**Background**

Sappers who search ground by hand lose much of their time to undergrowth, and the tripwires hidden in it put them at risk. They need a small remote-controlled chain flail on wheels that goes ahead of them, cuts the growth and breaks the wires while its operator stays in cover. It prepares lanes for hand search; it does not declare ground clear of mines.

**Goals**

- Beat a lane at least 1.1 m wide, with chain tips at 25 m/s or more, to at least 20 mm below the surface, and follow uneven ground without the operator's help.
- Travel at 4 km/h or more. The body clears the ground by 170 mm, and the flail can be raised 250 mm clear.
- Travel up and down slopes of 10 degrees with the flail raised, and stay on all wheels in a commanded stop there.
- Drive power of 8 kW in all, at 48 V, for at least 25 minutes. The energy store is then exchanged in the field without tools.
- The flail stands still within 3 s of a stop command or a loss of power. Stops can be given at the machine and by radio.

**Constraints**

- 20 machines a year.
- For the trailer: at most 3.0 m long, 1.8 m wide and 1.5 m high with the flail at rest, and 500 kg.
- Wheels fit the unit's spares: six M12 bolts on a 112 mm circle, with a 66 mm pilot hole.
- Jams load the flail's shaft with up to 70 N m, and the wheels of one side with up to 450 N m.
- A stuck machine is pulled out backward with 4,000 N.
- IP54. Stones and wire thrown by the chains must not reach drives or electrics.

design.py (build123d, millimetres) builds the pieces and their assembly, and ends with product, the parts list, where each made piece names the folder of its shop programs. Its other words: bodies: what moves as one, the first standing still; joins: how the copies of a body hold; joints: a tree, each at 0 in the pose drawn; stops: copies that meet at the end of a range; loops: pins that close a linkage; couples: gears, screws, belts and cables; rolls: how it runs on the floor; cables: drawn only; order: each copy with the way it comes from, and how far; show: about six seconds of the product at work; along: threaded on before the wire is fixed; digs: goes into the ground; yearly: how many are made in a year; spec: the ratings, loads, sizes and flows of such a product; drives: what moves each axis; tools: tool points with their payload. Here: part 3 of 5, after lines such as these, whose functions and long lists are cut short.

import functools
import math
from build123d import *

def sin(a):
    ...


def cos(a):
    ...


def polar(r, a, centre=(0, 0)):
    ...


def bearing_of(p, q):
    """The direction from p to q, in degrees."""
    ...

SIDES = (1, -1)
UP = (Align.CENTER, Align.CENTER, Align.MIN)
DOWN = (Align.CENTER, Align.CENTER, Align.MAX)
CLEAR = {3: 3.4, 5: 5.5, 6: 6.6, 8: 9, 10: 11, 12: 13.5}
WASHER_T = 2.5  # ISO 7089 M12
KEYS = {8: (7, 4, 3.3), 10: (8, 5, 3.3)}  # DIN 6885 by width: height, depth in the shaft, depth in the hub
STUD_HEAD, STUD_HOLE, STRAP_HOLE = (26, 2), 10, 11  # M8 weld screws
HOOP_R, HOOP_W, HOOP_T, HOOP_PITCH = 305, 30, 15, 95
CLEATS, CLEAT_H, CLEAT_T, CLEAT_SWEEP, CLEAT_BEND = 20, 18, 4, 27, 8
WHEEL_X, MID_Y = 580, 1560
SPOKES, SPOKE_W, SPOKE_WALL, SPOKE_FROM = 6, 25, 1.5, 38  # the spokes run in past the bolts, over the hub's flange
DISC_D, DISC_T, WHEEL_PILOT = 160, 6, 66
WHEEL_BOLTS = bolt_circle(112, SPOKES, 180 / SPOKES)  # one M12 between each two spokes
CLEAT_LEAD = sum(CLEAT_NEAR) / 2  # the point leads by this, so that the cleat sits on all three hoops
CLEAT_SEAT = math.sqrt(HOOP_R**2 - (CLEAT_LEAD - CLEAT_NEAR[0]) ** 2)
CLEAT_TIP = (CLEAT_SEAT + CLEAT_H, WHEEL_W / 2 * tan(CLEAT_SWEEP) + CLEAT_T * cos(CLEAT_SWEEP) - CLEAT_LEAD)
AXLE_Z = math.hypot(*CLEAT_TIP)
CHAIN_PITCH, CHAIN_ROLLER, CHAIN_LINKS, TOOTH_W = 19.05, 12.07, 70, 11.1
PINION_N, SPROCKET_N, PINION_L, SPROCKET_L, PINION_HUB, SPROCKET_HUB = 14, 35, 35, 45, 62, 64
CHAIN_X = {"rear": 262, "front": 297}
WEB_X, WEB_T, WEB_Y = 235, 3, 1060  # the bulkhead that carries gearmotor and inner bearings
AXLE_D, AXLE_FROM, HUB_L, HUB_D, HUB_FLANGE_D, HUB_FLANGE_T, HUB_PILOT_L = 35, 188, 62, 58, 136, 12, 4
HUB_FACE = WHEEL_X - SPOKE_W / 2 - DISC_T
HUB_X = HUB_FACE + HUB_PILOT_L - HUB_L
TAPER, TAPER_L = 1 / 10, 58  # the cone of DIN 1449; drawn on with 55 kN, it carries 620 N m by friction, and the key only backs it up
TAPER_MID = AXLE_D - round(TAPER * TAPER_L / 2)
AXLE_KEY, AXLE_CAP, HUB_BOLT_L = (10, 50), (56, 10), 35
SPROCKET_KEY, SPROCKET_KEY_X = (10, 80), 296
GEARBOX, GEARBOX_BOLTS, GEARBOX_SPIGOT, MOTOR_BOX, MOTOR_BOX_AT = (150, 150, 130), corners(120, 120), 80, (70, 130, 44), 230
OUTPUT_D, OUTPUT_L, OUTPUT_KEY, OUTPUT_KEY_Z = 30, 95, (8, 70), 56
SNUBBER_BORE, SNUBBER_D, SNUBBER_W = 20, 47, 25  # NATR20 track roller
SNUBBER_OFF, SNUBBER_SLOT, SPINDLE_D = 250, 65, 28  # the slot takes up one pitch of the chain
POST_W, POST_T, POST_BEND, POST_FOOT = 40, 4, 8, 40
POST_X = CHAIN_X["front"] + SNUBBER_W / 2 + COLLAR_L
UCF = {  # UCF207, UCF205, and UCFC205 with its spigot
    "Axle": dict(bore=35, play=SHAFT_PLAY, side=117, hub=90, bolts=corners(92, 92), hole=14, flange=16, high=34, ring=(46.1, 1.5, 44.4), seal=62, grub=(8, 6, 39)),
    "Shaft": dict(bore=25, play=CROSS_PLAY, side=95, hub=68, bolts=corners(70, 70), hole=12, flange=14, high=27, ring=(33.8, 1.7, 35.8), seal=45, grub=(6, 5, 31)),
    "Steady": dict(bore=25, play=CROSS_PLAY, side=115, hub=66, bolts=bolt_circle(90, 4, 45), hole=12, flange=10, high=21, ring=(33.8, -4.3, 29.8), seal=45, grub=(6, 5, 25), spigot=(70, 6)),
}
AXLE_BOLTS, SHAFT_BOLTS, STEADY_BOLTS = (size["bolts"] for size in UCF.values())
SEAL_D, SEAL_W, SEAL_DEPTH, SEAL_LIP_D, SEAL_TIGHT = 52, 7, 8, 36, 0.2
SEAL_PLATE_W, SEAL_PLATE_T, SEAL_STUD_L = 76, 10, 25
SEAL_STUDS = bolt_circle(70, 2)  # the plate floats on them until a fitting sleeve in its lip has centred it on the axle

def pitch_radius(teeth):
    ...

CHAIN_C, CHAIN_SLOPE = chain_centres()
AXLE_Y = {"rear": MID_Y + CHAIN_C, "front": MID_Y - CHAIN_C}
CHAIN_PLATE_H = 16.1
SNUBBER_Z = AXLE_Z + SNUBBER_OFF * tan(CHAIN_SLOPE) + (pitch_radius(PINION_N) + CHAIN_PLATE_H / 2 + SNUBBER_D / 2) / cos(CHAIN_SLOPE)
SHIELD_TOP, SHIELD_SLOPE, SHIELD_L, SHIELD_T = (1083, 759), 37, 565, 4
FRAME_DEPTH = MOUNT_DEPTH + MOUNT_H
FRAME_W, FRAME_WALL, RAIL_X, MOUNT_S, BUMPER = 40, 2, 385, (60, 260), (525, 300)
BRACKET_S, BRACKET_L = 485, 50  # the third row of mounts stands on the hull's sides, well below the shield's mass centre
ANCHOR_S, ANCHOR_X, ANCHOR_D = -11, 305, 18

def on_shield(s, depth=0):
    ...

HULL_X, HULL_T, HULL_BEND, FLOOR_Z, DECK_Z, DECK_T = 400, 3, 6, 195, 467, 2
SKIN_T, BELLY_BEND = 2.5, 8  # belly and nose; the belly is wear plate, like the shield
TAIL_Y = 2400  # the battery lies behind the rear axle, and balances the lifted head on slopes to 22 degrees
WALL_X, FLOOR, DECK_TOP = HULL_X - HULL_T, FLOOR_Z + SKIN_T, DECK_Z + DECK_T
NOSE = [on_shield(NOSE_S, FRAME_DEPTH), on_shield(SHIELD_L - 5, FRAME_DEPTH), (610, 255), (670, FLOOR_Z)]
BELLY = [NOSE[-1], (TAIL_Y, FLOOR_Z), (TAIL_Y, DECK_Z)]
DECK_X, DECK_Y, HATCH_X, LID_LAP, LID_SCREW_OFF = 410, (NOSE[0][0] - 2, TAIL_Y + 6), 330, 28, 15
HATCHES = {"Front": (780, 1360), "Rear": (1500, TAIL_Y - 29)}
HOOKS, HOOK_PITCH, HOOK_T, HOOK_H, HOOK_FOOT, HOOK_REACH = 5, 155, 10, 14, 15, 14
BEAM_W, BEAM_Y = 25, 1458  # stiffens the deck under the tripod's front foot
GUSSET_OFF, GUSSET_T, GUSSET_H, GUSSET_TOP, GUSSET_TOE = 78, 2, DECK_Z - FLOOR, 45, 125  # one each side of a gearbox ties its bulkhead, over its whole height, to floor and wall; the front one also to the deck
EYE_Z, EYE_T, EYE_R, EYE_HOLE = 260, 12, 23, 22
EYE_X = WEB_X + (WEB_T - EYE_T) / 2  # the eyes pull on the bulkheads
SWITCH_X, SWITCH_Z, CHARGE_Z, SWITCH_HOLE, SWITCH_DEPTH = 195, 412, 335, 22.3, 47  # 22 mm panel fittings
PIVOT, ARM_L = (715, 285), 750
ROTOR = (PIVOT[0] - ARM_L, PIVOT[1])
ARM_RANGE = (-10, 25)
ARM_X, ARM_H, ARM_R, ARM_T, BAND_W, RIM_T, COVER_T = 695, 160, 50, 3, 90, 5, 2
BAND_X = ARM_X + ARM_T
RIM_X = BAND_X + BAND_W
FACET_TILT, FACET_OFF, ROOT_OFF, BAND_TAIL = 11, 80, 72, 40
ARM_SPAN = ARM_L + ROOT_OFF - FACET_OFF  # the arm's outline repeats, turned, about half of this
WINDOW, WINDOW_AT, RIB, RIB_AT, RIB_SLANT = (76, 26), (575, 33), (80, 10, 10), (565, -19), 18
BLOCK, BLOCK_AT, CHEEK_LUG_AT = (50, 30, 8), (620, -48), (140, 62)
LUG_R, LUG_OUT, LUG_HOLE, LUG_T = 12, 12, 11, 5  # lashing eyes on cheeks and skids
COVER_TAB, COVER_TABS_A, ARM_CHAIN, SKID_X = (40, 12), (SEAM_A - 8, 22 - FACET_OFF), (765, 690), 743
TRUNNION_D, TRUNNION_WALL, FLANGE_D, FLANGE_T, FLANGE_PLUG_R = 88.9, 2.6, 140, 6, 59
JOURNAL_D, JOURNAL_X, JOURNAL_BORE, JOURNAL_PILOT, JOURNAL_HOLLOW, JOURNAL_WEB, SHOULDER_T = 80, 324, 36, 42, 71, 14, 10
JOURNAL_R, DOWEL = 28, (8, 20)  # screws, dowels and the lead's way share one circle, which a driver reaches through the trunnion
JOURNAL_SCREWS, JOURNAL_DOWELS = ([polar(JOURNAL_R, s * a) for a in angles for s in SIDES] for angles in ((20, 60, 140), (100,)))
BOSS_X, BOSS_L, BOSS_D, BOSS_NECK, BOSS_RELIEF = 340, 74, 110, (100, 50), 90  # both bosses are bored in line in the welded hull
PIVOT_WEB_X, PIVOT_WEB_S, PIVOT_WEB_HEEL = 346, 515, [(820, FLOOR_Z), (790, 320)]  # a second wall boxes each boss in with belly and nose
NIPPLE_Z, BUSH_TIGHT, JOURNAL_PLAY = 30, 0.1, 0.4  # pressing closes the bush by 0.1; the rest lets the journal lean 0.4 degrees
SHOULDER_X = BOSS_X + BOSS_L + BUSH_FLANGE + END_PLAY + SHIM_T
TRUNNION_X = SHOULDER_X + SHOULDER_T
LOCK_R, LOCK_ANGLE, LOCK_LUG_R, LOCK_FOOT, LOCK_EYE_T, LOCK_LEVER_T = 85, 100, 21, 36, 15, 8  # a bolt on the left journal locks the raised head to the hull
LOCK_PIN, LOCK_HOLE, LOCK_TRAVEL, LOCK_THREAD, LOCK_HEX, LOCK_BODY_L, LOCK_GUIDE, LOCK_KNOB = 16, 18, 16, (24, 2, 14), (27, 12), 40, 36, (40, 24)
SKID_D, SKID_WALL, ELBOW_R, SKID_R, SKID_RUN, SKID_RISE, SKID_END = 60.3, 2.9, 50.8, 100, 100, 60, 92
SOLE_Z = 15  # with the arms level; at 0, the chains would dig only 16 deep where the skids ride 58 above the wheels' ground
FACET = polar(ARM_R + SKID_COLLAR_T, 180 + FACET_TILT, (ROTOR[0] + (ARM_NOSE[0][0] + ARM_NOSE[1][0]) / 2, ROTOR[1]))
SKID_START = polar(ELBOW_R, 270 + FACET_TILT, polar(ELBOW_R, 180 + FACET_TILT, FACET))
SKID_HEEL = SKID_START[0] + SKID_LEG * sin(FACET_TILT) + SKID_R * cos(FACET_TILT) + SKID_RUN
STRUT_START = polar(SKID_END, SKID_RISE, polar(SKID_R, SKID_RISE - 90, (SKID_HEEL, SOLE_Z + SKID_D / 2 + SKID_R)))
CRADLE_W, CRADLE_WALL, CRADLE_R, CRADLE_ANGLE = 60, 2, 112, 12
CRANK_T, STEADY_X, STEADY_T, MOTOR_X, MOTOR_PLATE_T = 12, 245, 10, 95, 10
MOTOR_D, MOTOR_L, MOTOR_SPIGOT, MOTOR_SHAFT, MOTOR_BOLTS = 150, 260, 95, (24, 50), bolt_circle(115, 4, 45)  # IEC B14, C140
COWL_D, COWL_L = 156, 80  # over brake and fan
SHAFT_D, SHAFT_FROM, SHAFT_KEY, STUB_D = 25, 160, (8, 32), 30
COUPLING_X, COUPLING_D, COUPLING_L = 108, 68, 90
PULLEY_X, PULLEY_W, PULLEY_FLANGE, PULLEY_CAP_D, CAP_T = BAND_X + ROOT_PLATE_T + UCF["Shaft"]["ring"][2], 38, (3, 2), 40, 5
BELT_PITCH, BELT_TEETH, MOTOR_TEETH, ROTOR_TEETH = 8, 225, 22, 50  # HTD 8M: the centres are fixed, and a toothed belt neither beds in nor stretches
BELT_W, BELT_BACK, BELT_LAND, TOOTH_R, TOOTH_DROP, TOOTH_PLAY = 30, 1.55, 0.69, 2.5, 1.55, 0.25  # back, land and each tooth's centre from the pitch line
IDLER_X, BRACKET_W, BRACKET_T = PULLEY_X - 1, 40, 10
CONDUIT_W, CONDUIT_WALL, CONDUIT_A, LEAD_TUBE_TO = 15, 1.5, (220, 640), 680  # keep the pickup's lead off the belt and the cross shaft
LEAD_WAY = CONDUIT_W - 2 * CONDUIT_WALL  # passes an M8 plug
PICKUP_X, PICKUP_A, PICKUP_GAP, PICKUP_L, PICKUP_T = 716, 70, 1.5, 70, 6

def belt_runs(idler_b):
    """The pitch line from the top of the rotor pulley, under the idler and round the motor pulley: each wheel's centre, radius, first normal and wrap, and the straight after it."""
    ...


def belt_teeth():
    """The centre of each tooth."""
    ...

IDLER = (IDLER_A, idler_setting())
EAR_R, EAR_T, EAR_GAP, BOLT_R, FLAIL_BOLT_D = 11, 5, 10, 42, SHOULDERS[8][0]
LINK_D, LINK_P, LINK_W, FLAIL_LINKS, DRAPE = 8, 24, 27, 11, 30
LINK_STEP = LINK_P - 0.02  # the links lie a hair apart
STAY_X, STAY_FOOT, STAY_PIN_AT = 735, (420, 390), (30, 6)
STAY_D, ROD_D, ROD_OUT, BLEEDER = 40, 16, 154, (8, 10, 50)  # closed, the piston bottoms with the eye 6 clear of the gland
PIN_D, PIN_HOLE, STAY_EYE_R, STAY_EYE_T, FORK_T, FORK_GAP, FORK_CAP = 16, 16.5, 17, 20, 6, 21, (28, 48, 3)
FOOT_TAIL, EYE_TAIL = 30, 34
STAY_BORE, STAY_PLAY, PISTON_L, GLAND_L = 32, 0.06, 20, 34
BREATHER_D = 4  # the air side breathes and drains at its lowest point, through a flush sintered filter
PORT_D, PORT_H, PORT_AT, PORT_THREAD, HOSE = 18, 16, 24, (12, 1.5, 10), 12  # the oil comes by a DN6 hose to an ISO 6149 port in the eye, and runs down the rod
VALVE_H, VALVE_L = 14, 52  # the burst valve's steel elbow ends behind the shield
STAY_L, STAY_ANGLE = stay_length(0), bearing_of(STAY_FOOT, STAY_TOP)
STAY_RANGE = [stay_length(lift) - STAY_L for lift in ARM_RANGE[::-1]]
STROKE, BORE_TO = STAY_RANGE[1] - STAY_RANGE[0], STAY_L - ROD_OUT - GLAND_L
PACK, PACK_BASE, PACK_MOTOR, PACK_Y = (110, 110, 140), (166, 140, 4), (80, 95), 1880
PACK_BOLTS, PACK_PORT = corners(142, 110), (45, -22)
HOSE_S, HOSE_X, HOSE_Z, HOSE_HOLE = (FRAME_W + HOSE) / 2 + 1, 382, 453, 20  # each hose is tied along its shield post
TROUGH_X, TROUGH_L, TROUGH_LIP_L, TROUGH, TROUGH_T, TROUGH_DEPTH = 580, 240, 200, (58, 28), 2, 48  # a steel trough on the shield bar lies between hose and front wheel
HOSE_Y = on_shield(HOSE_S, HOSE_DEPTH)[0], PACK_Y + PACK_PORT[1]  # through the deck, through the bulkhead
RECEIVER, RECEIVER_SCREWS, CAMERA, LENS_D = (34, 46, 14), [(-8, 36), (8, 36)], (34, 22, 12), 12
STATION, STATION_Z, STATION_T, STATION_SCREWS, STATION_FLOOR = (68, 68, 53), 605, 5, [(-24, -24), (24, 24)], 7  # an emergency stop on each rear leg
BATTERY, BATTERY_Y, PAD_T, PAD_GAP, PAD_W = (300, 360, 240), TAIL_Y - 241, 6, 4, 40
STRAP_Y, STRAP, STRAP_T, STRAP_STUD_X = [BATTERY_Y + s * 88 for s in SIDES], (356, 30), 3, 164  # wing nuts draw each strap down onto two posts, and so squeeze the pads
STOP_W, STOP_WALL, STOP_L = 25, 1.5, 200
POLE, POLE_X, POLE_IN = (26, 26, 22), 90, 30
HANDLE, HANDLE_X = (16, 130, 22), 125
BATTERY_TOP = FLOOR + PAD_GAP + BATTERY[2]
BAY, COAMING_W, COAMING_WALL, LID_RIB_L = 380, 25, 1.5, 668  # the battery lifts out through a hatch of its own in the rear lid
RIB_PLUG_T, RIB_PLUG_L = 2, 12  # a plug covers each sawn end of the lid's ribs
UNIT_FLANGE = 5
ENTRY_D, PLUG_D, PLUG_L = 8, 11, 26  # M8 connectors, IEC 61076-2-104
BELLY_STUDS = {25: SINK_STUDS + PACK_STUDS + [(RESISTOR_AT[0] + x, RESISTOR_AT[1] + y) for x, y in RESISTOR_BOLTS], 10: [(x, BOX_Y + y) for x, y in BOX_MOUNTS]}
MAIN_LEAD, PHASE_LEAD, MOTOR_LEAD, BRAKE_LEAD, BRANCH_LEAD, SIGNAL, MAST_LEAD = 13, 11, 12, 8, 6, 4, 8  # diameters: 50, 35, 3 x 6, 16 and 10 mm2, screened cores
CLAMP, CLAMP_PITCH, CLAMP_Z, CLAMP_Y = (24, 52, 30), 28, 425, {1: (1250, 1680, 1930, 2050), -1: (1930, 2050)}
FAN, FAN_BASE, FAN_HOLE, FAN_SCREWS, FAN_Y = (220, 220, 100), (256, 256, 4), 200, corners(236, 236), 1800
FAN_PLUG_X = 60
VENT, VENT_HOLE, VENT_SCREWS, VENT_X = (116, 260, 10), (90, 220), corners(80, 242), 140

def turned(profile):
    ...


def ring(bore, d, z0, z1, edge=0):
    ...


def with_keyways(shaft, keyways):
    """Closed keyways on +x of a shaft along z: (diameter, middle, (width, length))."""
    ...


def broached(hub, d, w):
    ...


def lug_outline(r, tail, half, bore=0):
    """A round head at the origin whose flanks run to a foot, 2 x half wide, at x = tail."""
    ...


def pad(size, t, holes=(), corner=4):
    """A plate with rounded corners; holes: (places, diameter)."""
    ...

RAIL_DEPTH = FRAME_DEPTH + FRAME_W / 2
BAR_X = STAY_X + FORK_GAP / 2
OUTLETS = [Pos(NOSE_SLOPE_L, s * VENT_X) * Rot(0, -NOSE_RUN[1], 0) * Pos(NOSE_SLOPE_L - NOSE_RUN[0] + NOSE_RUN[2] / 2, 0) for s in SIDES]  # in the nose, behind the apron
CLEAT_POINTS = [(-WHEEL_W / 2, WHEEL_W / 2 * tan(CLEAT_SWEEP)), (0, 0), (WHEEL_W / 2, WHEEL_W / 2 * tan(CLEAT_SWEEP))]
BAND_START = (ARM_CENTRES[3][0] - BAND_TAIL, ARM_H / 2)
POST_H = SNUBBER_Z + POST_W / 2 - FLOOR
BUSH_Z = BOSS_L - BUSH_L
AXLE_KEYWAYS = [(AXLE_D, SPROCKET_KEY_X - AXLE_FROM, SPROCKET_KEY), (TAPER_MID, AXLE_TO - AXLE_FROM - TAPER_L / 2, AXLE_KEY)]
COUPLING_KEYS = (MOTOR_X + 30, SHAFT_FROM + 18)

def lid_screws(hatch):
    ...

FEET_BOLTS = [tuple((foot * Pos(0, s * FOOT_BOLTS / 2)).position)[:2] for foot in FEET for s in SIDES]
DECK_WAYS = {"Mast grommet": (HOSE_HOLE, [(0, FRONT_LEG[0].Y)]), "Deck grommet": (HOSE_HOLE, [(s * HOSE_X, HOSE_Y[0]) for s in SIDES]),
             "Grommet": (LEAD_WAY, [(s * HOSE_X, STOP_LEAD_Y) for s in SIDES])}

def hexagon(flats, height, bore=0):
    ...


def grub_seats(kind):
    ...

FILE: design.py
def sprocket(teeth, bore, key, hub, length):
    """ISO 606 teeth, centred on z = 0, with a gap and the keyway on +x."""
    p, seat, flank = pitch_radius(teeth), 0.505 * CHAIN_ROLLER, 0.12 * CHAIN_ROLLER * (teeth + 2)
    tip_r, span, half = p + 4, 70 - 45 / teeth, TOOTH_W / 2
    end, centre = polar(seat, 180 - span, (p, 0)), polar(seat + flank, 180 - span, (p, 0))
    on, tip = (polar(flank, math.degrees(run / flank) - span, centre) for run in (4, 8))
    with BuildPart() as part:
        add(turned([(bore / 2 + 0.015, -half, 0.5), (p - 6, -half), (tip_r, 2.5 - half), (tip_r, half - 2.5), (p - 6, half), (hub / 2, half), (hub / 2, length - half), (bore / 2 + 0.015, length - half, 0.5)]))
        with BuildSketch(mode=Mode.PRIVATE) as gap:
            with BuildLine():
                ThreePointArc(end, (p - seat, 0), (end[0], -end[1]))
                ThreePointArc((end[0], -end[1]), (on[0], -on[1]), (tip[0], -tip[1]))
                Polyline((tip[0], -tip[1]), (tip_r + 3, -tip[1]), (tip_r + 3, tip[1]), tip)
                ThreePointArc(tip, on, end)
            make_face()
        with BuildSketch(Plane.XY.offset(-half)):
            with PolarLocations(0, teeth):
                add(gap.sketch)
            if teeth == SPROCKET_N:
                with PolarLocations(64, 6):
                    Circle(23, mode=Mode.ADD)
        extrude(amount=TOOTH_W, mode=Mode.SUBTRACT)
        with Locations((0, 0, length / 2)):
            Cylinder(4, hub / 2 + 1, rotation=(0, 90, 0), align=UP, mode=Mode.SUBTRACT)  # M8 set screw on the key
    return broached(part.part, bore, key)


def chain_pins():
    """The roller chain's pins, from the far side of the pinion round the sprocket at x = CHAIN_C."""
    r1, r2, a = pitch_radius(PINION_N), pitch_radius(SPROCKET_N), CHAIN_SLOPE
    wrap, run = PINION_N * (90 - a) / 360, CHAIN_C * cos(a) / CHAIN_PITCH
    upper = [polar(r1, 180 - k * 360 / PINION_N) if k < wrap
             else polar((k - wrap) * CHAIN_PITCH, a, polar(r1, 90 + a)) if k < wrap + run
             else polar(r2, (CHAIN_LINKS / 2 - k) * 360 / SPROCKET_N, (CHAIN_C, 0)) for k in range(CHAIN_LINKS // 2 + 1)]
    return upper + [(x, -y) for x, y in upper[-2:0:-1]]


def make_roller_chain():
    pins, links = chain_pins(), []
    for inside, outside, cross, width in ((11.68, 15.62, CHAIN_ROLLER, 11.68), (15.72, 19.32, 5.72, 22.7)):
        with BuildPart() as link:
            with BuildSketch():
                SlotCenterToCenter(CHAIN_PITCH, CHAIN_PLATE_H)
            extrude(amount=outside / 2, both=True)
            Box(3 * CHAIN_PITCH, 2 * CHAIN_PLATE_H, inside, mode=Mode.SUBTRACT)
            with GridLocations(CHAIN_PITCH, 0, 2, 1):
                Cylinder(cross / 2, width)
                if cross == CHAIN_ROLLER:
                    Cylinder(2.92, outside, mode=Mode.SUBTRACT)
        links.append(link.part.solid())
    return Part([Location(((p[0] + q[0]) / 2, (p[1] + q[1]) / 2, 0), (0, 0, bearing_of(p, q))) * links[k % 2] for k, (p, q) in enumerate(zip(pins, pins[1:] + pins[:1]))])


@functools.cache
def chain_link():
    """Flat in xy, along +x from the middle of its first end's wire."""
    r = (LINK_W - LINK_D) / 2
    with BuildPart() as link:
        with BuildSketch(mode=Mode.PRIVATE) as loop:
            with Locations(((LINK_P + LINK_D) / 2, 0)):
                SlotOverall(LINK_P + LINK_D, 2 * r)
        path = loop.wire()
        with BuildSketch(Plane(path @ 0, z_dir=path % 0)):
            Circle(LINK_D / 2)
        sweep(path=path)
    return link.part.solid()


def link_places(turns):
    """Links from a bolt at the origin, flat and on edge in turn; each swings by its turn about the wire of the link on edge."""
    at, places = Location(), []
    for k, turn in enumerate(turns):
        at = at * Rot(0, 0, turn)
        if k % 2:
            places.append(at * Rot(90, 0, 0))
            at = at * Pos(LINK_P + LINK_D, 0, 0)
        else:
            back = LINK_D + LINK_P - LINK_STEP if k else (FLAIL_BOLT_D + LINK_D) / 2 + 0.05
            places.append(at * Pos(-back, 0, 0))
            at = at * Pos(LINK_STEP - back, 0, 0)
    return places


def link_chain(turns):
    return Part([place * chain_link() for place in link_places(turns)])


def make_flail_tail():
    return Part([Pos(k * LINK_STEP, 0, 0) * Rot(90 * k, 0, 0) * chain_link() for k in range(FLAIL_LINKS - 2)])


def make_elbow():
    with BuildPart() as part:
        with BuildSketch(Plane.YZ):
            Circle(SKID_D / 2)
            Circle(SKID_D / 2 - SKID_WALL, mode=Mode.SUBTRACT)
        revolve(axis=Axis((0, 0, ELBOW_R), (0, -1, 0)), revolution_arc=90)
    return part.part


def belt_outline(out):
    """All that lies within a line so far outside the belt's pitch line."""
    with BuildSketch() as outline:
        with BuildLine():
            for p, r, on, wrap, straight in belt_runs(IDLER[1]):
                arc = [polar(r + out, on - k * wrap / 2, p) for k in range(3)]
                ThreePointArc(*arc)
                if straight:
                    Line(arc[2], polar(straight, on - wrap - 90, arc[2]))
        make_face()
    return outline.sketch


def make_toothed_belt():
    with BuildPart() as part:
        with BuildSketch():
            add(belt_outline(BELT_BACK))
            add(belt_outline(-BELT_LAND), mode=Mode.SUBTRACT)
            with Locations(*belt_teeth()):
                Circle(TOOTH_R)
        extrude(amount=BELT_W / 2, both=True)
    return part.part


def toothed_pulley(teeth, bore):
    """Flanged on both sides, with a groove and the keyway on +x."""
    r, (rise, t) = teeth * BELT_PITCH / math.pi / 2, PULLEY_FLANGE
    with BuildPart() as part:
        with BuildSketch():
            Circle(r - BELT_LAND)
            with PolarLocations(r - TOOTH_DROP, teeth):
                Circle(TOOTH_R + TOOTH_PLAY, mode=Mode.SUBTRACT)
        extrude(amount=PULLEY_W)
        with Locations((0, 0, 0), (0, 0, PULLEY_W - t)):
            Cylinder(r + rise, t, align=UP)
        Cylinder(bore / 2, PULLEY_W, align=UP, mode=Mode.SUBTRACT)
        chamfer(part.edges().filter_by(GeomType.CIRCLE).filter_by(lambda e: math.isclose(e.radius, bore / 2)), 0.5)
    return broached(part.part, bore, SHAFT_KEY[0])

def make_gearmotor():
    """Output along +z from the flange; motor and brake along -x."""
    middle = -GEARBOX[2] / 2
    with BuildPart() as part:
        with Locations((0, 0, -GEARBOX[2])):
            add(pad(GEARBOX[:2], GEARBOX[2], corner=14))
        Cylinder(GEARBOX_SPIGOT / 2, WEB_T, align=UP)
        with Locations(Plane((-GEARBOX[0] / 2, 0, middle), z_dir=(-1, 0, 0))):
            add(turned([(0, 0), (60, 0), (60, 12), (55, 12), (55, 195), (51, 195), (51, 240, 4), (0, 240)]))
        with Locations((-MOTOR_BOX_AT, 0, middle)):
            Box(*MOTOR_BOX)  # terminal boxes, one for each hand
        Cylinder(OUTPUT_D / 2 + 2.55, 180, mode=Mode.SUBTRACT)
        with Locations(*GEARBOX_BOLTS):
            Cylinder(5, 22, align=DOWN, mode=Mode.SUBTRACT)
    return part.part


def make_gearmotor_shaft():
    r = OUTPUT_D / 2
    return with_keyways(turned([(0, -89.9), (r + 2.5, -89.9), (r + 2.5, CHAIN_X["rear"] - TOOTH_W / 2 - WEB_X), (r, CHAIN_X["rear"] - TOOTH_W / 2 - WEB_X), (r, OUTPUT_L, 1), (0, OUTPUT_L)]),
                        [(OUTPUT_D, OUTPUT_KEY_Z + 1, OUTPUT_KEY)])


def make_rotor_motor():
    with BuildPart() as part:
        r = MOTOR_D / 2
        add(turned([(0, -MOTOR_L), (r, -MOTOR_L, 8), (r, -12), (70, -12), (70, 0), (MOTOR_SPIGOT / 2, 0), (MOTOR_SPIGOT / 2, 3, 0.5), (0, 3)]))
        with BuildSketch(Plane.XY.offset(-30)):
            with PolarLocations(r, 24):
                Rectangle(14, 9)
        extrude(amount=30 - MOTOR_L, mode=Mode.SUBTRACT)  # cooling ribs
        back = -MOTOR_L - COWL_L
        add(turned([(0, back + 4), (r - 15, back + 4), (r - 15, back), (COWL_D / 2, back, 10), (COWL_D / 2, 20 - MOTOR_L), (r + 1, 20 - MOTOR_L), (r + 1, -MOTOR_L - 4),
                    (r - 15, -MOTOR_L - 4), (r - 15, -MOTOR_L), (0, -MOTOR_L)]))  # the shaft's fan blows along the ribs from under this cowl
        with Locations(Rot(0, 0, 45) * Pos(r - 4, 0, -MOTOR_L / 2)):
            Box(24, 36, 130)  # terminals
        Cylinder(MOTOR_SHAFT[0] / 2 + 0.05, 360, mode=Mode.SUBTRACT)
        with Locations(*MOTOR_BOLTS):
            Cylinder(4, 18, align=DOWN, mode=Mode.SUBTRACT)
    return part.part


def make_rotor_motor_shaft():
    return with_keyways(turned(ring(0, MOTOR_SHAFT[0], -179.9, MOTOR_SHAFT[1], 1)), [(MOTOR_SHAFT[0], COUPLING_KEYS[0] - MOTOR_X, SHAFT_KEY)])


def make_coupling():
    """Two keyed hubs with the spider between them; the motor's hub holds the friction linings and their disc springs."""
    gap = (MOTOR_X + MOTOR_SHAFT[1] - COUPLING_X, SHAFT_FROM - COUPLING_X)
    with BuildPart() as part:
        add(broached(turned(ring(MOTOR_SHAFT[0] + 0.03, COUPLING_D, 0, gap[0], 0.5)), MOTOR_SHAFT[0], SHAFT_KEY[0]))
        add(turned(ring(20, COUPLING_D - 3, *gap)))
        add(broached(turned(ring(SHAFT_D + 0.03, COUPLING_D, gap[1], COUPLING_L, 0.5)), SHAFT_D, SHAFT_KEY[0]))
        with Locations(*[(0, 0, x - COUPLING_X) for x in COUPLING_KEYS]):
            Cylinder(4, COUPLING_D, rotation=(0, 90, 0), align=UP, mode=Mode.SUBTRACT)
    return part.part


def flanged_sleeve(bore, d, flange, length, t):
    """The inner part of a roller, with a flange at each end."""
    return turned([(bore / 2, 0), (flange / 2, 0), (flange / 2, t), (d / 2, t), (d / 2, length - t), (flange / 2, length - t), (flange / 2, length), (bore / 2, length)])


def roller(bore, d, recess, low, high, seat):
    """The outer part of a roller, from low to high; seat: where it lies between the sleeve's flanges."""
    return turned([(bore / 2, seat[0]), (recess / 2, seat[0]), (recess / 2, low), (d / 2, low, 0.4), (d / 2, high, 0.4), (recess / 2, high), (recess / 2, seat[1]), (bore / 2, seat[1])])


def make_window_plug():
    with BuildPart() as part:
        add(pad(WINDOW, ARM_T))
        for z, lap in ((-2, 5), (ARM_T, 1.4)):
            with Locations((0, 0, z)):
                add(pad((WINDOW[0] + lap, WINDOW[1] + lap), 2))
    return part.part


def make_conduit_bush():  # it is slit to go round the lead, and its ribs grip the tube
    with BuildPart() as part:
        for side, z, high in ((CONDUIT_W - 0.4, 0, 2), (LEAD_WAY, -10, 10)):
            with Locations((0, 0, z)):
                add(pad((side, side), high, [([(0, 0)], SIGNAL + 0.5)], CONDUIT_WALL))
    return part.part


def make_rib_plug():  # its ribs grip the tube
    bore = COAMING_W - 2 * COAMING_WALL
    with BuildPart() as part:
        add(pad((COAMING_W, COAMING_W), RIB_PLUG_T, corner=2 * COAMING_WALL))
        fillet(part.edges().group_by(Axis.Z)[-1], 1)
        with BuildSketch():
            RectangleRounded(bore, bore, COAMING_WALL)
            RectangleRounded(bore - 2 * RIB_PLUG_T, bore - 2 * RIB_PLUG_T, 1, mode=Mode.SUBTRACT)
        extrude(amount=-RIB_PLUG_L)
        chamfer(part.faces().sort_by(Axis.Z)[0].outer_wire().edges(), 0.8)
    return part.part


def grommet(way, d, wall):  # it is slit to go round a lead that has its plugs on
    r = way / 2
    return turned([(d / 2, -2), (r + 1.8, -2), (r + 1.8, 0), (r, 0), (r, wall), (r + 0.8, wall), (r - 1, wall + 3), (d / 2, wall + 3)])


def make_box_socket():  # drawn as one with its lead's plug
    return turned([(SIGNAL / 2, -8), (ENTRY_D / 2, -8, 0.4), (ENTRY_D / 2, 0), (PLUG_D / 2, 0), (PLUG_D / 2, PLUG_L, 2), (SIGNAL / 2, PLUG_L)])


def make_vent():  # a filter mat lies behind the louvres
    with BuildPart() as part:
        add(pad(VENT[:2], VENT[2], [(VENT_SCREWS, CLEAR[5])], 8))
        Box(*VENT_HOLE, VENT[2] / 2, align=UP, mode=Mode.SUBTRACT)
        with GridLocations(10, VENT_HOLE[1] / 2, 9, 2):
            Box(7, VENT_HOLE[1] / 2 - 4, VENT[2], align=UP, mode=Mode.SUBTRACT)
    return part.part


def make_fan():  # filter mats lie behind the hood's louvres
    with BuildPart() as part:
        add(pad(FAN[:2], FAN[2], corner=10))
        add(pad((FAN[0] - 8, FAN[1] - 8), FAN[2] - 4, corner=6), mode=Mode.SUBTRACT)
        with Locations(*[(0, 0, z) for z in range(30, 90, 14)]), PolarLocations(FAN[0] / 2, 4):
            Box(12, FAN[1] - 30, 10, mode=Mode.SUBTRACT)
        add(pad(FAN_BASE[:2], FAN_BASE[2], [(FAN_SCREWS, CLEAR[5]), ([(0, 0)], FAN_HOLE)], 8))
        Cylinder(40, FAN[2] / 2, align=UP)
        with PolarLocations(0, 2, angular_range=180):
            Box(FAN[0], 8, FAN_BASE[2], align=UP)
        with PolarLocations(FAN_HOLE / 4 + 16, 7), Locations((0, 0, FAN[2] / 4)):
            Box(FAN_HOLE / 2 - 40, 40, 2, rotation=(40, 0, 0))
        with Locations((FAN_PLUG_X, 0, FAN_BASE[2])):
            Cylinder(PLUG_D / 2, PLUG_L + FAN_BASE[2], align=DOWN)  # socket and plug
    return part.part


def stay_eye(r, tail, z, way):
    """An eye across a cylinder's axis at z, with its tail toward way."""
    with BuildPart() as part:
        with BuildSketch(Plane((0, 0, z), x_dir=(0, 0, way), z_dir=(0, 1, 0))):
            add(lug_outline(r, tail, 10, PIN_HOLE))
        extrude(amount=STAY_EYE_T / 2, both=True)
    return part.part


def make_lift_cylinder():
    """Along z from the foot's pin."""
    end, floor, gland, (d, out, back) = BORE_TO + GLAND_L, BORE_TO - STROKE - PISTON_L, (ROD_D + STAY_PLAY) / 2, BLEEDER
    with BuildPart() as part:
        add(turned([(0, FOOT_TAIL), (STAY_D / 2, FOOT_TAIL, 1.5), (STAY_D / 2, end, 1.5), (gland, end), (gland, BORE_TO), (STAY_BORE / 2, BORE_TO), (STAY_BORE / 2, floor), (0, floor)]))
        add(stay_eye(STAY_EYE_R, FOOT_TAIL, 0, 1))
        with Locations((STAY_D / 2 + out, 0, end - back)):
            Cylinder(d / 2, out + 2, rotation=(0, 90, 0), align=DOWN)  # bleed screw
        with Locations((0, 0, floor)):
            Cylinder(BREATHER_D / 2, STAY_D, rotation=(0, 90, 0), align=UP, mode=Mode.SUBTRACT)
    return part.part


def make_lift_rod():
    top, r = BORE_TO - STAY_RANGE[1], (STAY_BORE - STAY_PLAY) / 2
    with BuildPart() as part:
        add(turned([(0, top - PISTON_L), (r, top - PISTON_L), (r, top), (ROD_D / 2, top), (ROD_D / 2, STAY_L - EYE_TAIL), (0, STAY_L - EYE_TAIL)]))
        add(stay_eye(STAY_EYE_R - 2, EYE_TAIL, STAY_L, -1))
        with Locations((0, 0, STAY_L - PORT_AT)):
            Cylinder(PORT_D / 2, PORT_H, rotation=(0, 90, 0), align=UP)
            with Locations((PORT_H, 0, 0)):
                Cylinder(PORT_THREAD[0] / 2, PORT_THREAD[2] + 3, rotation=(0, 90, 0), align=DOWN, mode=Mode.SUBTRACT)
    return part.part


def make_burst_valve():
    """Its stud points to -z, and the hose leaves along +x."""
    d, _, long = PORT_THREAD
    with BuildPart() as part:
        add(turned([(0, -long), (d / 2, -long, 0.6), (d / 2, 0), (PORT_D / 2 - 1, 0), (PORT_D / 2 - 1, VALVE_H + PORT_D / 2, 1), (0, VALVE_H + PORT_D / 2)]))
        add(hexagon(PORT_D - 1, 5))
        with Locations(Pos(0, 0, VALVE_H) * Rot(0, 90, 0)):
            Cylinder(HOSE / 2 + 1, VALVE_L, align=UP)
            with Locations((0, 0, VALVE_L / 3)):
                add(hexagon(PORT_D - 1, VALVE_L / 3))
    return part.part


def make_power_pack():
    """Tank and valve block, with the pump's motor on top."""
    with BuildPart() as part:
        add(pad(PACK_BASE[:2], PACK_BASE[2], [(PACK_BOLTS, STUD_HOLE)]))
        add(pad(PACK[:2], PACK[2], corner=8))
        with Locations((0, 0, PACK[2])):
            Cylinder(PACK_MOTOR[0] / 2, PACK_MOTOR[1], align=UP)
            with Locations(*[(s * PACK_PORT[0], PACK_PORT[1]) for s in SIDES]):
                Cylinder(PORT_D / 2, PORT_H, align=UP)
    return part.part


def make_grease_nipple():
    with BuildPart() as part:
        add(hexagon(7, 3))
        add(turned([(0, -5.5), (3, -5.5, 0.5), (3, 3), (2.2, 6), (3.25, 8), (2, 10), (0, 10)]))
    return part.part


def twin_clamp(d):  # two halves that the bolt draws onto the leads
    with BuildPart() as part:
        add(pad(CLAMP[:2], CLAMP[2], [([(0, 0)], CLEAR[6])]))
        with Locations(*[(0, s * CLAMP_PITCH / 2, CLAMP[2] / 2) for s in SIDES]):
            Cylinder(d / 2, CLAMP[0], rotation=(0, 90, 0), mode=Mode.SUBTRACT)
    return part.part


def flanged_unit(size, screws, hole_d=CLEAR[5], flange=UNIT_FLANGE):
    """An electric unit on a base with screw holes."""
    xs, ys = ([-size[i] / 2, size[i] / 2] + [p[i] + e for p in screws for e in (-hole_d - 1.5, hole_d + 1.5)] for i in (0, 1))
    with BuildPart() as part:
        add(pad(size[:2], size[2]))
        chamfer(part.edges().group_by(Axis.Z)[-1], 2)
        with Locations(((min(xs) + max(xs)) / 2, (min(ys) + max(ys)) / 2)):
            add(pad((max(xs) - min(xs), max(ys) - min(ys)), flange))
        with Locations(*screws):
            Cylinder(hole_d / 2, flange, align=UP, mode=Mode.SUBTRACT)
    return part.part


def make_receiver():
    """The camera looks ahead over the apex plate's edge."""
    with BuildPart() as part:
        add(flanged_unit(RECEIVER, RECEIVER_SCREWS))
        with Locations(Plane.XZ.offset(RECEIVER[1] / 2) * Pos(0, RECEIVER[2] - CAMERA[1] / 2)):
            add(pad(CAMERA[:2], CAMERA[2]))
            with Locations((0, 0, CAMERA[2])):
                Cylinder(LENS_D / 2, CAMERA[2], mode=Mode.SUBTRACT)
    return part.part


def make_battery():
    with BuildPart() as part:
        Box(*BATTERY, align=UP)
        fillet(part.edges().filter_by(Axis.Y), 8)
        with Locations(*[(s * POLE_X, POLE_IN - BATTERY[1] / 2, BATTERY[2]) for s in SIDES]):
            Box(*POLE, align=UP)
        with Locations(*[(s * HANDLE_X, 0, BATTERY[2]) for s in SIDES]):
            Box(*HANDLE, align=UP)
            Box(HANDLE[0], HANDLE[1] - 20, HANDLE[2] - 4, align=UP, mode=Mode.SUBTRACT)
    return part.part


def make_stop_button():
    return turned([(0, -13), (11, -13), (11, 0), (14.75, 0), (14.75, 11), (9, 11), (9, 20), (20, 20), (20, 33), (14, 38), (0, 39)])


def make_stop_box():
    """The button's lid is at z = 0."""
    with BuildPart() as part:
        with Locations((0, 0, -STATION[2])):
            add(pad(STATION[:2], STATION[2], [(STATION_SCREWS, CLEAR[5])]))
        Cylinder(11, 16, align=DOWN, mode=Mode.SUBTRACT)
        with Locations(*STATION_SCREWS):
            Cylinder(5.5, STATION[2] - STATION_FLOOR, align=DOWN, mode=Mode.SUBTRACT)
    return part.part


def make_sounder():
    return turned([(0, -13), (11, -13), (11, 0), (15, 0), (15, 14, 4), (0, 14)])


def make_isolator_knob():
    with BuildPart() as part:
        add(turned([(0, -13), (11, -13), (11, 0), (28, 0), (28, 12, 3), (0, 12)]))
        add(pad((12, 50), 32))
        with Locations((0, 15, 22)):
            Cylinder(3.5, 14, rotation=(0, 90, 0), mode=Mode.SUBTRACT)  # for a padlock
    return part.part


def make_charge_socket():
    return turned([(0, -13), (11, -13), (11, 0), (15, 0), (15, 3), (13, 3), (13, 16, 1.5), (0, 16)])


def make_release_knob():
    return turned([(0, -13), (11, -13), (11, 0), (15, 0), (15, 3), (6, 3), (6, 14), (14, 14, 2), (14, 26, 2), (0, 26)])


def switch_back(d):
    """The part behind the panel, with the ring that screws on the switch's neck."""
    return turned([(0, -SWITCH_DEPTH), (d / 2, -SWITCH_DEPTH, 2), (d / 2, -SKIN_T), (11, -SKIN_T), (11, -16), (0, -16)])


# ---------------------------------------------------------------- where each copy stands, what holds it and when it goes in
PLACES, BODIES, JOINS, JOINTS, COUPLES, LOOPS, STOPS, DRIVES, ROLLING = {}, {"hull": []}, [], [], [], [], [], [], []
X, Y, Z = Vector(1, 0, 0), Vector(0, 1, 0), Vector(0, 0, 1)
FLIP = Rot(180, 0, 0)
HAND = {1: "right", -1: "left"}
FLUNG = {}  # each chain hinge's angle when the rotor spins


def place(piece, body, at, *joined, by="weld"):
    PLACES.setdefault(piece, []).append(at)
    name = f"{piece}-{len(PLACES[piece])}"
    BODIES.setdefault(body, []).append(name)
    JOINS.extend([name, other, by] for other in joined)
    return name


def where(name):
    piece, _, number = name.rpartition("-")
    return PLACES[piece][int(number) - 1]


def names(copies):
    return [copies] if isinstance(copies, str) else list(copies)


def put(copies, *moves):
    """A step of the assembly; the moves lead from the copies' place outward."""
    step = {"put": names(copies)}
    if len(moves) == 1:
        return {**step, "from": list(moves[0].normalized()), "travel": moves[0].length}
    return {**step, "path": [list(m) for m in moves]} if moves else step


def fit(copies, travel=40, *moves):
    """A step for screws, nuts and the like, which come along their own axis."""
    return put(copies, Plane(where(names(copies)[0])).z_dir * travel, *moves)


def group(name, steps, *moves):
    return [{"group": name, "steps": steps}, put("@" + name, *moves)]


def hinge(name, on, at, axis=X, **more):
    JOINTS.append({"name": name, "type": "hinge", "on": on, "moves": name, "at": list(at), "axis": list(axis), **more})
    return name


def across(s, x, at=(0, 0), turn=0):
    """On side s, x from the middle, with z pointing outward; turn swings its x from the rear upward."""
    return Location(Plane((s * x, *at), x_dir=(0, *polar(1, turn)), z_dir=(s, 0, 0)))


def upright(s, x, t, at=(0, 0), turn=0):
    """A plate drawn in side view that lies from x to x + t on side s."""
    return across(1, x if s > 0 else -x - t, at, turn)


def heading(at, angle, x=0):
    """With x along that direction in side view, and z square to it on the inside of the bends."""
    return Location(Plane((x, *at), x_dir=(0, *polar(1, angle)), z_dir=(0, *polar(1, angle + 90))))


def lengthwise(at, angle, x=0):
    return heading(at, angle, x) * Rot(0, 90, 0)


def shield_at(s, x, depth=0):
    return heading(on_shield(s, depth), 180 + SHIELD_SLOPE, x)


def on_arm(a, b):
    return ROTOR[0] + a, ROTOR[1] + b


def key_in(frame, body, d, z, size):
    return place(f"Key {size[0]}x{size[1]}", body, frame * Pos(d / 2 - KEYS[size[0]][1], 0, z))


def set_screw_on(frame, body, d, z, key):
    return place("Set screw M8x12", body, frame * Pos(d / 2 - KEYS[key][1] + KEYS[key][0] + 12, 0, z) * Rot(0, 90, 0))


def washered(piece, body, seats, travel=40, *moves):
    """The steps that put a washer, then an M12 bolt or nut, on each seat."""
    return [fit([place("Washer M12", body, seat) for seat in seats], travel, *moves), fit([place(piece, body, seat * Pos(0, 0, WASHER_T)) for seat in seats], travel, *moves)]


def flange_unit(kind, frame, body, turning, *moves):
    """The steps that fit a housing, its insert and the two grub screws on the shaft; and the seats of the four bolts."""
    size = UCF[kind]
    pair = [place(f"{kind} bearing", body, frame), place(f"{kind} bearing insert", turning, frame)]
    grubs = [fit(place("Set screw M{}x{}".format(*size["grub"]), turning, frame * seat), 20) for seat in grub_seats(kind)]
    return group(pair[0].lower(), [put(pair), *grubs], *moves), [frame * Pos(x, y, size["flange"]) for x, y in size["bolts"]]


def bolted_through(screw, frame, places, flange, wall):
    """M5 screws through a unit's flange and the wall that it stands on; and their nuts."""
    return ([place(screw, "hull", frame * Pos(x, y, flange)) for x, y in places], [place("Nut M5", "hull", frame * Pos(x, y, -wall) * FLIP) for x, y in places])


OUT = -Plane(shield_at(0, 0)).z_dir
DOWNHILL = Plane(shield_at(0, 0)).x_dir


def lay_hull():
    belly = place("Belly", "hull", heading(BELLY[0], 0))
    studs = [place(f"Stud M8x{length}", "hull", Pos(x, y, FLOOR_Z), belly) for length, places in BELLY_STUDS.items() for x, y in places]
    stops = [place("Battery stop", "hull", across(1, -STOP_L / 2, (BATTERY_Y + s * (BATTERY[1] + STOP_W + 2) / 2, FLOOR + STOP_W / 2)), belly) for s in SIDES]
    nose = place("Nose", "hull", heading(NOSE[0], 180 + SHIELD_SLOPE), belly)
    pivot_webs = {s: place("Pivot web", "hull", upright(s, PIVOT_WEB_X, HULL_T), belly, nose) for s in SIDES}
    posts = [place("Battery post", "hull", Pos(s * STRAP_STUD_X, y, FLOOR), belly) for s in SIDES for y in STRAP_Y]
    steps, webs, bosses, gussets = [put(belly), fit(studs, -40), put(stops, Z * 300), put(nose, Y * -200), put(pivot_webs.values(), Y * 200), fit(posts)], {}, {}, {}
    steps.append(fit([place("Stud M8x25", "hull", where(post) * Pos(0, 0, BATTERY_TOP - FLOOR), post) for post in posts]))
    for s in SIDES:
        web = place("Bulkhead", "hull", upright(s, WEB_X, WEB_T), belly)
        nuts = [place("Weld nut M12", "hull", across(s, WEB_X + WEB_T, (y + u, AXLE_Z + v)), web) for y in AXLE_Y.values() for u, v in AXLE_BOLTS]
        nuts += [place("Weld nut M6", "hull", across(s, WEB_X + WEB_T, (y, CLAMP_Z)), web) for y in CLAMP_Y[s]]
        steps += group(web.lower(), [put(web), fit(nuts)], Z * 300)
        steps.append(put([place("Snubber post", "hull", Location(Plane((s * POST_X, MID_Y + end * SNUBBER_OFF, FLOOR + POST_H), x_dir=-Z, z_dir=X * s)), belly) for end in SIDES], Z * 300))
        webs[s] = web
    for s in SIDES:
        side = place("Hull side", "hull", upright(s, WALL_X, HULL_T), belly, nose)
        bosses[s] = place("Pivot boss", "hull", across(s, BOSS_X, PIVOT, 45), side, pivot_webs[s])
        faces = [across(s, HULL_X, (y, AXLE_Z)) for y in AXLE_Y.values()]
        nuts = [place("Weld nut M12", "hull", face * Pos(u, v), side) for face in faces for u, v in AXLE_BOLTS]
        studs = [place("Seal stud", "hull", face * Pos(u, v, -HULL_T), side) for face in faces for u, v in SEAL_STUDS]
        gussets[s] = [place("Gearbox gusset", "hull", Location(Plane((s * (WEB_X + WEB_T), MID_Y + end * GUSSET_OFF + s * GUSSET_T / 2, FLOOR), x_dir=X * s, z_dir=Y * -s)), belly, webs[s], side)
                      for end in SIDES]
        steps += [put(gussets[s], Z * 300), *group(side.lower(), [put(side), fit(nuts), fit(studs, -40)], X * s * 50), fit(bosses[s], 80)]
        if s < 0:
            steps.append(fit(place("Lock eye", "hull", across(s, HULL_X, polar(LOCK_R, LOCK_ANGLE, PIVOT), LOCK_ANGLE + 180), bosses[s], side)))
        steps.append(put(place("Shield bracket", "hull", shield_at(BRACKET_S - BRACKET_L / 2, s * (HULL_X + FRAME_W / 2), RAIL_DEPTH) * Rot(0, 90, 0), side), X * s * 50))
    deck = place("Deck", "hull", Pos(0, 0, DECK_Z), belly, nose, *webs.values(), "Hull side-1", "Hull side-2", *[front for _, front in gussets.values()])
    nuts = [place("Weld nut M6", "hull", Pos(x, y, DECK_Z) * FLIP, deck) for hatch in HATCHES for x, y in lid_screws(hatch)]
    nuts += [place("Weld nut M8", "hull", Pos(x, y, DECK_Z) * FLIP, deck) for x, y in FEET_BOLTS]
    beam = place("Deck beam", "hull", across(1, -WEB_X, (BEAM_Y, DECK_Z - BEAM_W / 2)), deck, *webs.values())
    hooks = [place("Lid hook", "hull", across(1, (k - HOOKS // 2) * HOOK_PITCH - HOOK_T / 2, (HATCHES["Front"][0] - LID_LAP, DECK_TOP)), deck) for k in range(HOOKS)]
    steps += group("deck", [put(deck), fit(nuts), put(beam, Z * -30), put(hooks, Z * 30)], Z * 50)
    steps.append(put([place("Recovery eye", "hull", upright(s, EYE_X, EYE_T, (TAIL_Y + EYE_R, EYE_Z), 180), belly) for s in SIDES], Y * 50))
    bar = place("Shield bar", "hull", across(1, -BAR_X, on_shield(0, RAIL_DEPTH), SHIELD_SLOPE))
    posts = [place("Shield post", "hull", shield_at(0, s * RAIL_X, FRAME_DEPTH + FRAME_W), deck, bar) for s in SIDES]
    rails = [place("Shield rail", "hull", shield_at(FRAME_W / 2, s * RAIL_X, RAIL_DEPTH) * Rot(0, 90, 0), deck, bar) for s in SIDES]
    steps += [put(posts, Z * 50), put(bar, OUT * 50), put(rails, OUT * 100)]
    for s in SIDES:
        forks = [place(piece, "hull", upright(s, x, FORK_T, SHIELD_TOP, 180 + SHIELD_SLOPE), bar) for piece, x in (("Inner fork", BAR_X - FORK_GAP - FORK_T), ("Outer fork", BAR_X))]
        cap = place("Fork cap", "hull", shield_at(STAY_PIN_AT[0], s * (BAR_X + FORK_T - FORK_CAP[1] / 2), STAY_PIN_AT[1] - STAY_EYE_R) * FLIP, *forks)
        guard = place("Hose guard", "hull", shield_at(FRAME_W / 2, s * TROUGH_X, TROUGH_DEPTH) * FLIP, bar)
        steps += [*[put(plate, X * s * 60) for plate in forks], fit(cap), put(guard, DOWNHILL * 40)]
    steps.append(fit([place("Chain anchor", "hull", shield_at(ANCHOR_S, s * ANCHOR_X, FRAME_DEPTH) * FLIP, bar) for s in SIDES]))
    for boss in bosses.values():
        seat = where(boss) * Pos(0, 0, BUSH_Z)
        steps += [fit(place("Pivot bush", "hull", seat, boss, by="press"), 60),
                  fit(place("Grease nipple", "hull", seat * Pos(BOSS_D / 2, 0, NIPPLE_Z) * Rot(0, 90, 0))),
                  fit(place("Cap screw M6x14", "hull", seat * Pos(-BOSS_D / 2, 0, NIPPLE_Z) * Rot(0, -90, 0)))]
    for piece, (_, places) in DECK_WAYS.items():
        steps.append(fit([place(piece, "hull", Pos(x, y, DECK_TOP) * FLIP, deck, by="snap") for x, y in places], -10, Y * -40))
    steps += [fit(place("Hose grommet", "hull", across(s, WEB_X, (HOSE_Y[1], HOSE_Z)), webs[s], by="snap"), -20) for s in SIDES]
    for outlet in OUTLETS:  # the fan's air passes gearmotors, controllers and last the rotor motor, and leaves here
        face = where(nose) * outlet * FLIP
        screws, nuts = bolted_through("Button screw M5x20", face, VENT_SCREWS, VENT[2], SKIN_T)
        steps += [fit(place("Vent", "hull", face)), fit(screws), fit(nuts)]
    return steps


def lay_wheel(s, end):
    """Hub and wheel, with one cleat's tip on the ground."""
    body, at = f"{HAND[s]} {end} wheel", (AXLE_Y[end], AXLE_Z)
    turn = 0 if end == "rear" else 180
    hub, face = across(s, HUB_X, at, turn), across(s, HUB_FACE, at, turn)
    steps = [put(key_in(hub, body, TAPER_MID, TAPER_L / 2, AXLE_KEY), Plane(hub).x_dir * 30), fit(place("Hub", body, hub), 80),
             fit(place("Axle cap", body, hub * Pos(0, 0, HUB_L))), fit(place("Hub bolt", body, hub * Pos(0, 0, HUB_L + AXLE_CAP[1])))]  # 120 N m
    disc = place("Wheel disc", body, face)
    hoops = [place("Hoop", body, across(s, WHEEL_X + k * HOOP_PITCH, at)) for k in (0, 1, -1)]
    spokes = [place("Spoke", body, lengthwise(polar(SPOKE_FROM, a, at), a, s * WHEEL_X), disc, hoops[0]) for a in range(0, 360, 360 // SPOKES)]
    wheel = [put(disc), put(spokes, X * s * 40), put(hoops[0], X * s * 60)]
    cleats = []
    for k in range(CLEATS):
        a = bearing_of((0, 0), CLEAT_TIP) - 90 + 360 * k / CLEATS
        radial, trailing = Vector(0, *polar(1, a)), Vector(0, *polar(1, a - 90))
        start = Vector(s * WHEEL_X + CLEAT_POINTS[0][0], *at) + radial * (CLEAT_SEAT + CLEAT_H / 2) + trailing * (CLEAT_POINTS[0][1] - CLEAT_LEAD)
        frame = Plane(start, x_dir=X * cos(CLEAT_SWEEP) - trailing * sin(CLEAT_SWEEP), z_dir=X * sin(CLEAT_SWEEP) + trailing * cos(CLEAT_SWEEP))
        cleats.append(place("Cleat", body, Location(frame), *hoops))
        wheel.append(put(cleats[-1], radial * 40))
        if k == 0:
            wheel.append(put(hoops[1:], radial * -40))
    ROLLING.append([body, *cleats])
    bolts = [place("Bolt M12x20", body, face * Pos(x, y, DISC_T)) for x, y in WHEEL_BOLTS]
    return steps + group(body, wheel, X * s * 250) + [fit(bolts)]


def lay_snubber(s, end, chain, wheel):
    """A roller on the chain's upper run, clamped between slots in the bulkhead and a post."""
    way = 1 if end == "rear" else -1
    at = (MID_Y + way * SNUBBER_OFF, SNUBBER_Z)
    frame = across(s * way, way * CHAIN_X[end] - SNUBBER_W / 2, at)
    body = hinge(f"{HAND[s]} {end} snubber", "hull", frame.position)
    unit = [place("Snubber ring", "hull", frame), place("Snubber roller", body, frame)]
    COUPLES.append({"follows": body, "drive": f"{HAND[s]} {end} wheel", "between": [unit[1], wheel], "belt": chain, "crossed": True})  # on the chain's back
    steps = [put(place("Snubber spindle", "hull", frame)), fit(unit, -50), fit(place("Snubber collar", "hull", frame * FLIP))]
    return [*group(body, steps, Z * 100), *washered("Bolt M12x110", "hull", [across(s, WEB_X, at) * FLIP], 120, Z * 100),
            *washered("Nut M12", "hull", [across(s, POST_X + POST_T, at)], 20, Y * -45, Z * 10, X * -s * 60, Z * 100)]

def lay_wheel_drive(s):
    steps, wheels, inward = [], {}, X * -s
    for end, turn in (("rear", 0), ("front", 180)):
        at = (AXLE_Y[end], AXLE_Z)
        body = hinge(f"{HAND[s]} {end} wheel", "hull", (s * WALL_X, *at))
        shaft, teeth = across(s, AXLE_FROM, at, turn), across(s, CHAIN_X[end], at, turn)
        axle, key = place("Axle", body, shaft), key_in(shaft, body, *AXLE_KEYWAYS[0])
        face = across(s, HULL_X + SEAL_PLATE_T, at)
        plate = place("Seal plate", "hull", face * FLIP * Rot(0, 0, -45))
        seal = place("Shaft seal", "hull", across(s, HULL_X + SEAL_DEPTH, at) * FLIP, plate, by="press")
        hatch = [Z * 256, Y * 250]  # out under the shield's bar
        outer, outer_seats = flange_unit("Axle", across(s, WALL_X, at, 90) * FLIP, "hull", body, inward * 80, *hatch)
        inner, inner_seats = flange_unit("Axle", across(s, WEB_X, at, 90) * FLIP, "hull", body, inward * 60, *hatch)
        wheels[end] = place("Sprocket", body, teeth)
        steps += [*outer, *washered("Bolt M12x35", "hull", outer_seats, 90, *hatch), put(wheels[end], inward * (CHAIN_X[end] - 280), *hatch)]
        steps += group(f"{body} axle", [put(axle), put(key, Plane(shaft).x_dir * 30)], inward * 345, *hatch)
        steps += [fit(set_screw_on(teeth, body, AXLE_D, SPROCKET_L / 2, SPROCKET_KEY[0]), 20, *hatch), *inner, *washered("Bolt M12x35", "hull", inner_seats, 80, *hatch)]
        steps += [*group(f"{body} seal", [put(plate), fit(seal)], inward * -180), fit([place("Seal nut", "hull", face * Pos(u, v)) for u, v in SEAL_STUDS])]
    frame = across(s, WEB_X, (MID_Y, AXLE_Z))
    output = hinge(f"{HAND[s]} gearmotor", "hull", frame.position)
    motor = [place("Gearmotor", "hull", frame * Rot(0, 0, 180)), place("Gearmotor shaft", output, frame)]  # its weight lies to the rear, against the head's
    bolts = [place("Bolt M10x20", "hull", frame * Pos(x, y, WEB_T)) for x, y in GEARBOX_BOLTS]
    steps += [put(motor, inward * 100, Y * 30, Z * 300), fit(bolts[:2], 40, Y * 30, Z * 300), fit(bolts[2:], 40, Y * -30, Z * 300),
              put(key_in(frame, output, OUTPUT_D, OUTPUT_KEY_Z + 1, OUTPUT_KEY), Y * 20, Z * 300)]
    for end, turn in (("rear", 0), ("front", 180)):
        teeth = across(s, CHAIN_X[end], (MID_Y, AXLE_Z))
        pinion, chain = place("Pinion", output, teeth), place("Roller chain", "hull", across(s, CHAIN_X[end], (MID_Y, AXLE_Z), turn))
        off = WEB_X + OUTPUT_L + 8 - CHAIN_X[end]
        steps += [put(pinion, inward * -off, Z * 88, inward * 50, Z * 150), fit(set_screw_on(teeth, output, OUTPUT_D, PINION_L / 2, OUTPUT_KEY[0]), 20),
                  {"put": [chain], "in_place": "wound"},  # laid round both sprockets and closed with its connecting link
                  *lay_snubber(s, end, chain, wheels[end])]
        wheel = f"{HAND[s]} {end} wheel"
        COUPLES.append({"follows": output, "drive": wheel, "between": [pinion, wheels[end]], "belt": chain} if end == "rear"
                       else {"follows": wheel, "drive": output, "between": [wheels[end], pinion], "belt": chain})  # the teeth set the ratio, 35:14
    # 4.8 N m at 3000 rpm through 75:1, at 80%
    DRIVES.append({"joint": f"{HAND[s]} rear wheel", "by": motor, "rated": 285, "peak": 450, "speed": 240, "brake": True})
    return steps


def lay_lock(face):
    """The bolt lines up with its eye when the stays are closed. It is shot for transport, and before anyone works under the head."""
    unit = [place("Lock body", "head", face), place("Lock bolt", "head lock", face)]
    JOINTS.append({"name": "head lock", "type": "slide", "on": "head", "moves": "head lock", "at": list(face.position), "axis": list(-Plane(face).z_dir),
                   "range": [0, LOCK_TRAVEL], "after": {"head": ARM_RANGE[1]}, "holds_by": unit})
    STOPS.extend({"joint": "head lock", "at": end, "between": unit} for end in (0, LOCK_TRAVEL))
    return fit(unit)


def lay_arm(s):
    """Each arm is welded in a jig that holds its journal and its housing's bore, and is straightened until the nose is true to 1 mm."""
    out = X * s
    cheek_plate = place("Drive cheek" if s > 0 else "Idle cheek", "head", upright(s, ARM_X, ARM_T, ROTOR))
    steps = [put(cheek_plate), fit(place("Nose plate", "head", across(s, ARM_X, ROTOR) * FLIP, cheek_plate))]
    if s > 0:
        steps.append(put([place("Root plate", "head", across(1, BAND_X, PIVOT), cheek_plate),
                          place("Pickup bracket", "head", Location(Plane((PICKUP_X, *on_arm(PICKUP_A, 0)), x_dir=-X, z_dir=Y)), cheek_plate),
                          place("Lead conduit", "head", lengthwise(on_arm(CONDUIT_A[0], 0), 0, BAND_X + CONDUIT_W / 2), cheek_plate)], out * 40))
    middle = s * (BAND_X + BAND_W / 2)
    top = place("Arm band", "head", heading(on_arm(*BAND_START), 180, middle), cheek_plate)
    bottom = place("Idler band" if s > 0 else "Arm band", "head", heading(on_arm(ARM_SPAN - BAND_START[0], -BAND_START[1]), 0, middle), cheek_plate, top)
    rim = place("Arm rim", "head", upright(s, RIM_X, RIM_T, ROTOR), top, bottom)
    trunnion = place("Trunnion", "head", across(s, TRUNNION_X, PIVOT), cheek_plate)
    journal = place("Journal", "head", across(s, JOURNAL_X, PIVOT, CRADLE_ANGLE), trunnion)
    flange = place("Trunnion flange", "head", across(s, ARM_X, PIVOT) * FLIP, cheek_plate, trunnion)
    collar = place("Skid collar", "head", lengthwise(FACET, FACET_TILT, s * SKID_X), top)
    elbow = place("Elbow", "head", heading(FACET, 180 + FACET_TILT, s * SKID_X), collar)
    skid = place("Skid", "head", heading(SKID_START, 270 + FACET_TILT, s * SKID_X), elbow)
    strut = place("Skid strut", "head", lengthwise(STRUT_START, SKID_RISE, s * SKID_X), skid, bottom)
    lugs = [place("Stay lug", "head", upright(s, x, FORK_T, STAY_FOOT, -90), top) for x in (BAR_X, BAR_X - FORK_GAP - FORK_T)]
    lugs.append(place("Weld nut M10", "head", Pos(s * ARM_CHAIN[0], ARM_CHAIN[1], ROTOR[1] + ARM_H / 2), top))
    steps += [put(top, out * 100), put(bottom, out * 100)]
    if s > 0:
        steps += [fit(place("Idler bracket", "head", across(1, IDLER_X - BRACKET_T, on_arm(IDLER[0], 0)), top, bottom), 70),
                  fit(place("Cheek rib", "head", across(1, ARM_X, on_arm(*RIB_AT), RIB_SLANT) * FLIP, cheek_plate)),
                  fit(place("Cheek block", "head", across(1, ARM_X, on_arm(*BLOCK_AT)) * FLIP, cheek_plate))]
    steps += [put(rim, out * 40), put(flange, out * -40), put(trunnion, out * -40)]
    if s > 0:
        steps += group("right journal", [put(journal), fit(place("Lead tube", "head", where(journal) * Pos(-JOURNAL_R, 0, JOURNAL_WEB), journal), 120)], out * -280)
    else:
        angle = LOCK_ANGLE + ARM_RANGE[1]
        face = across(s, TRUNNION_X, polar(LOCK_R, angle, PIVOT), angle + 180)
        steps += [put(journal, out * -40), put(place("Lock lever", "head", face * FLIP, journal), Plane(face).x_dir * -40), lay_lock(face)]
    steps += [fit(collar, -40), put(elbow, Y * -60), put(skid, Z * -60), put(strut, out * 100), put(lugs, Z * 40),
              put(place("Cheek lug", "head", Location(Plane((s * (ARM_X - LUG_OUT), *on_arm(*CHEEK_LUG_AT)), x_dir=out, z_dir=Y)), cheek_plate), out * -40),
              put(place("Skid lug", "head", Location(Plane((s * (SKID_X + SKID_D / 2 + LUG_OUT), SKID_HEEL - LUG_T, SOLE_Z + SKID_D / 2), x_dir=-out, z_dir=-Y)), skid), out * 40),
              fit(place("Bolt M8x8", "head", where(flange) * Pos(-FLANGE_PLUG_R, 0, FLANGE_T))),  # plugs a sight hole into the arm
              fit([place("Dowel {}x{}".format(*DOWEL), "head", where(journal) * Pos(x, y, -DOWEL[1] / 2), journal, by="press") for x, y in JOURNAL_DOWELS], -30),
              fit(place("Shim", "head", across(s, SHOULDER_X, PIVOT) * FLIP), 120)]
    return group(f"{HAND[s]} arm", steps, out * 150)
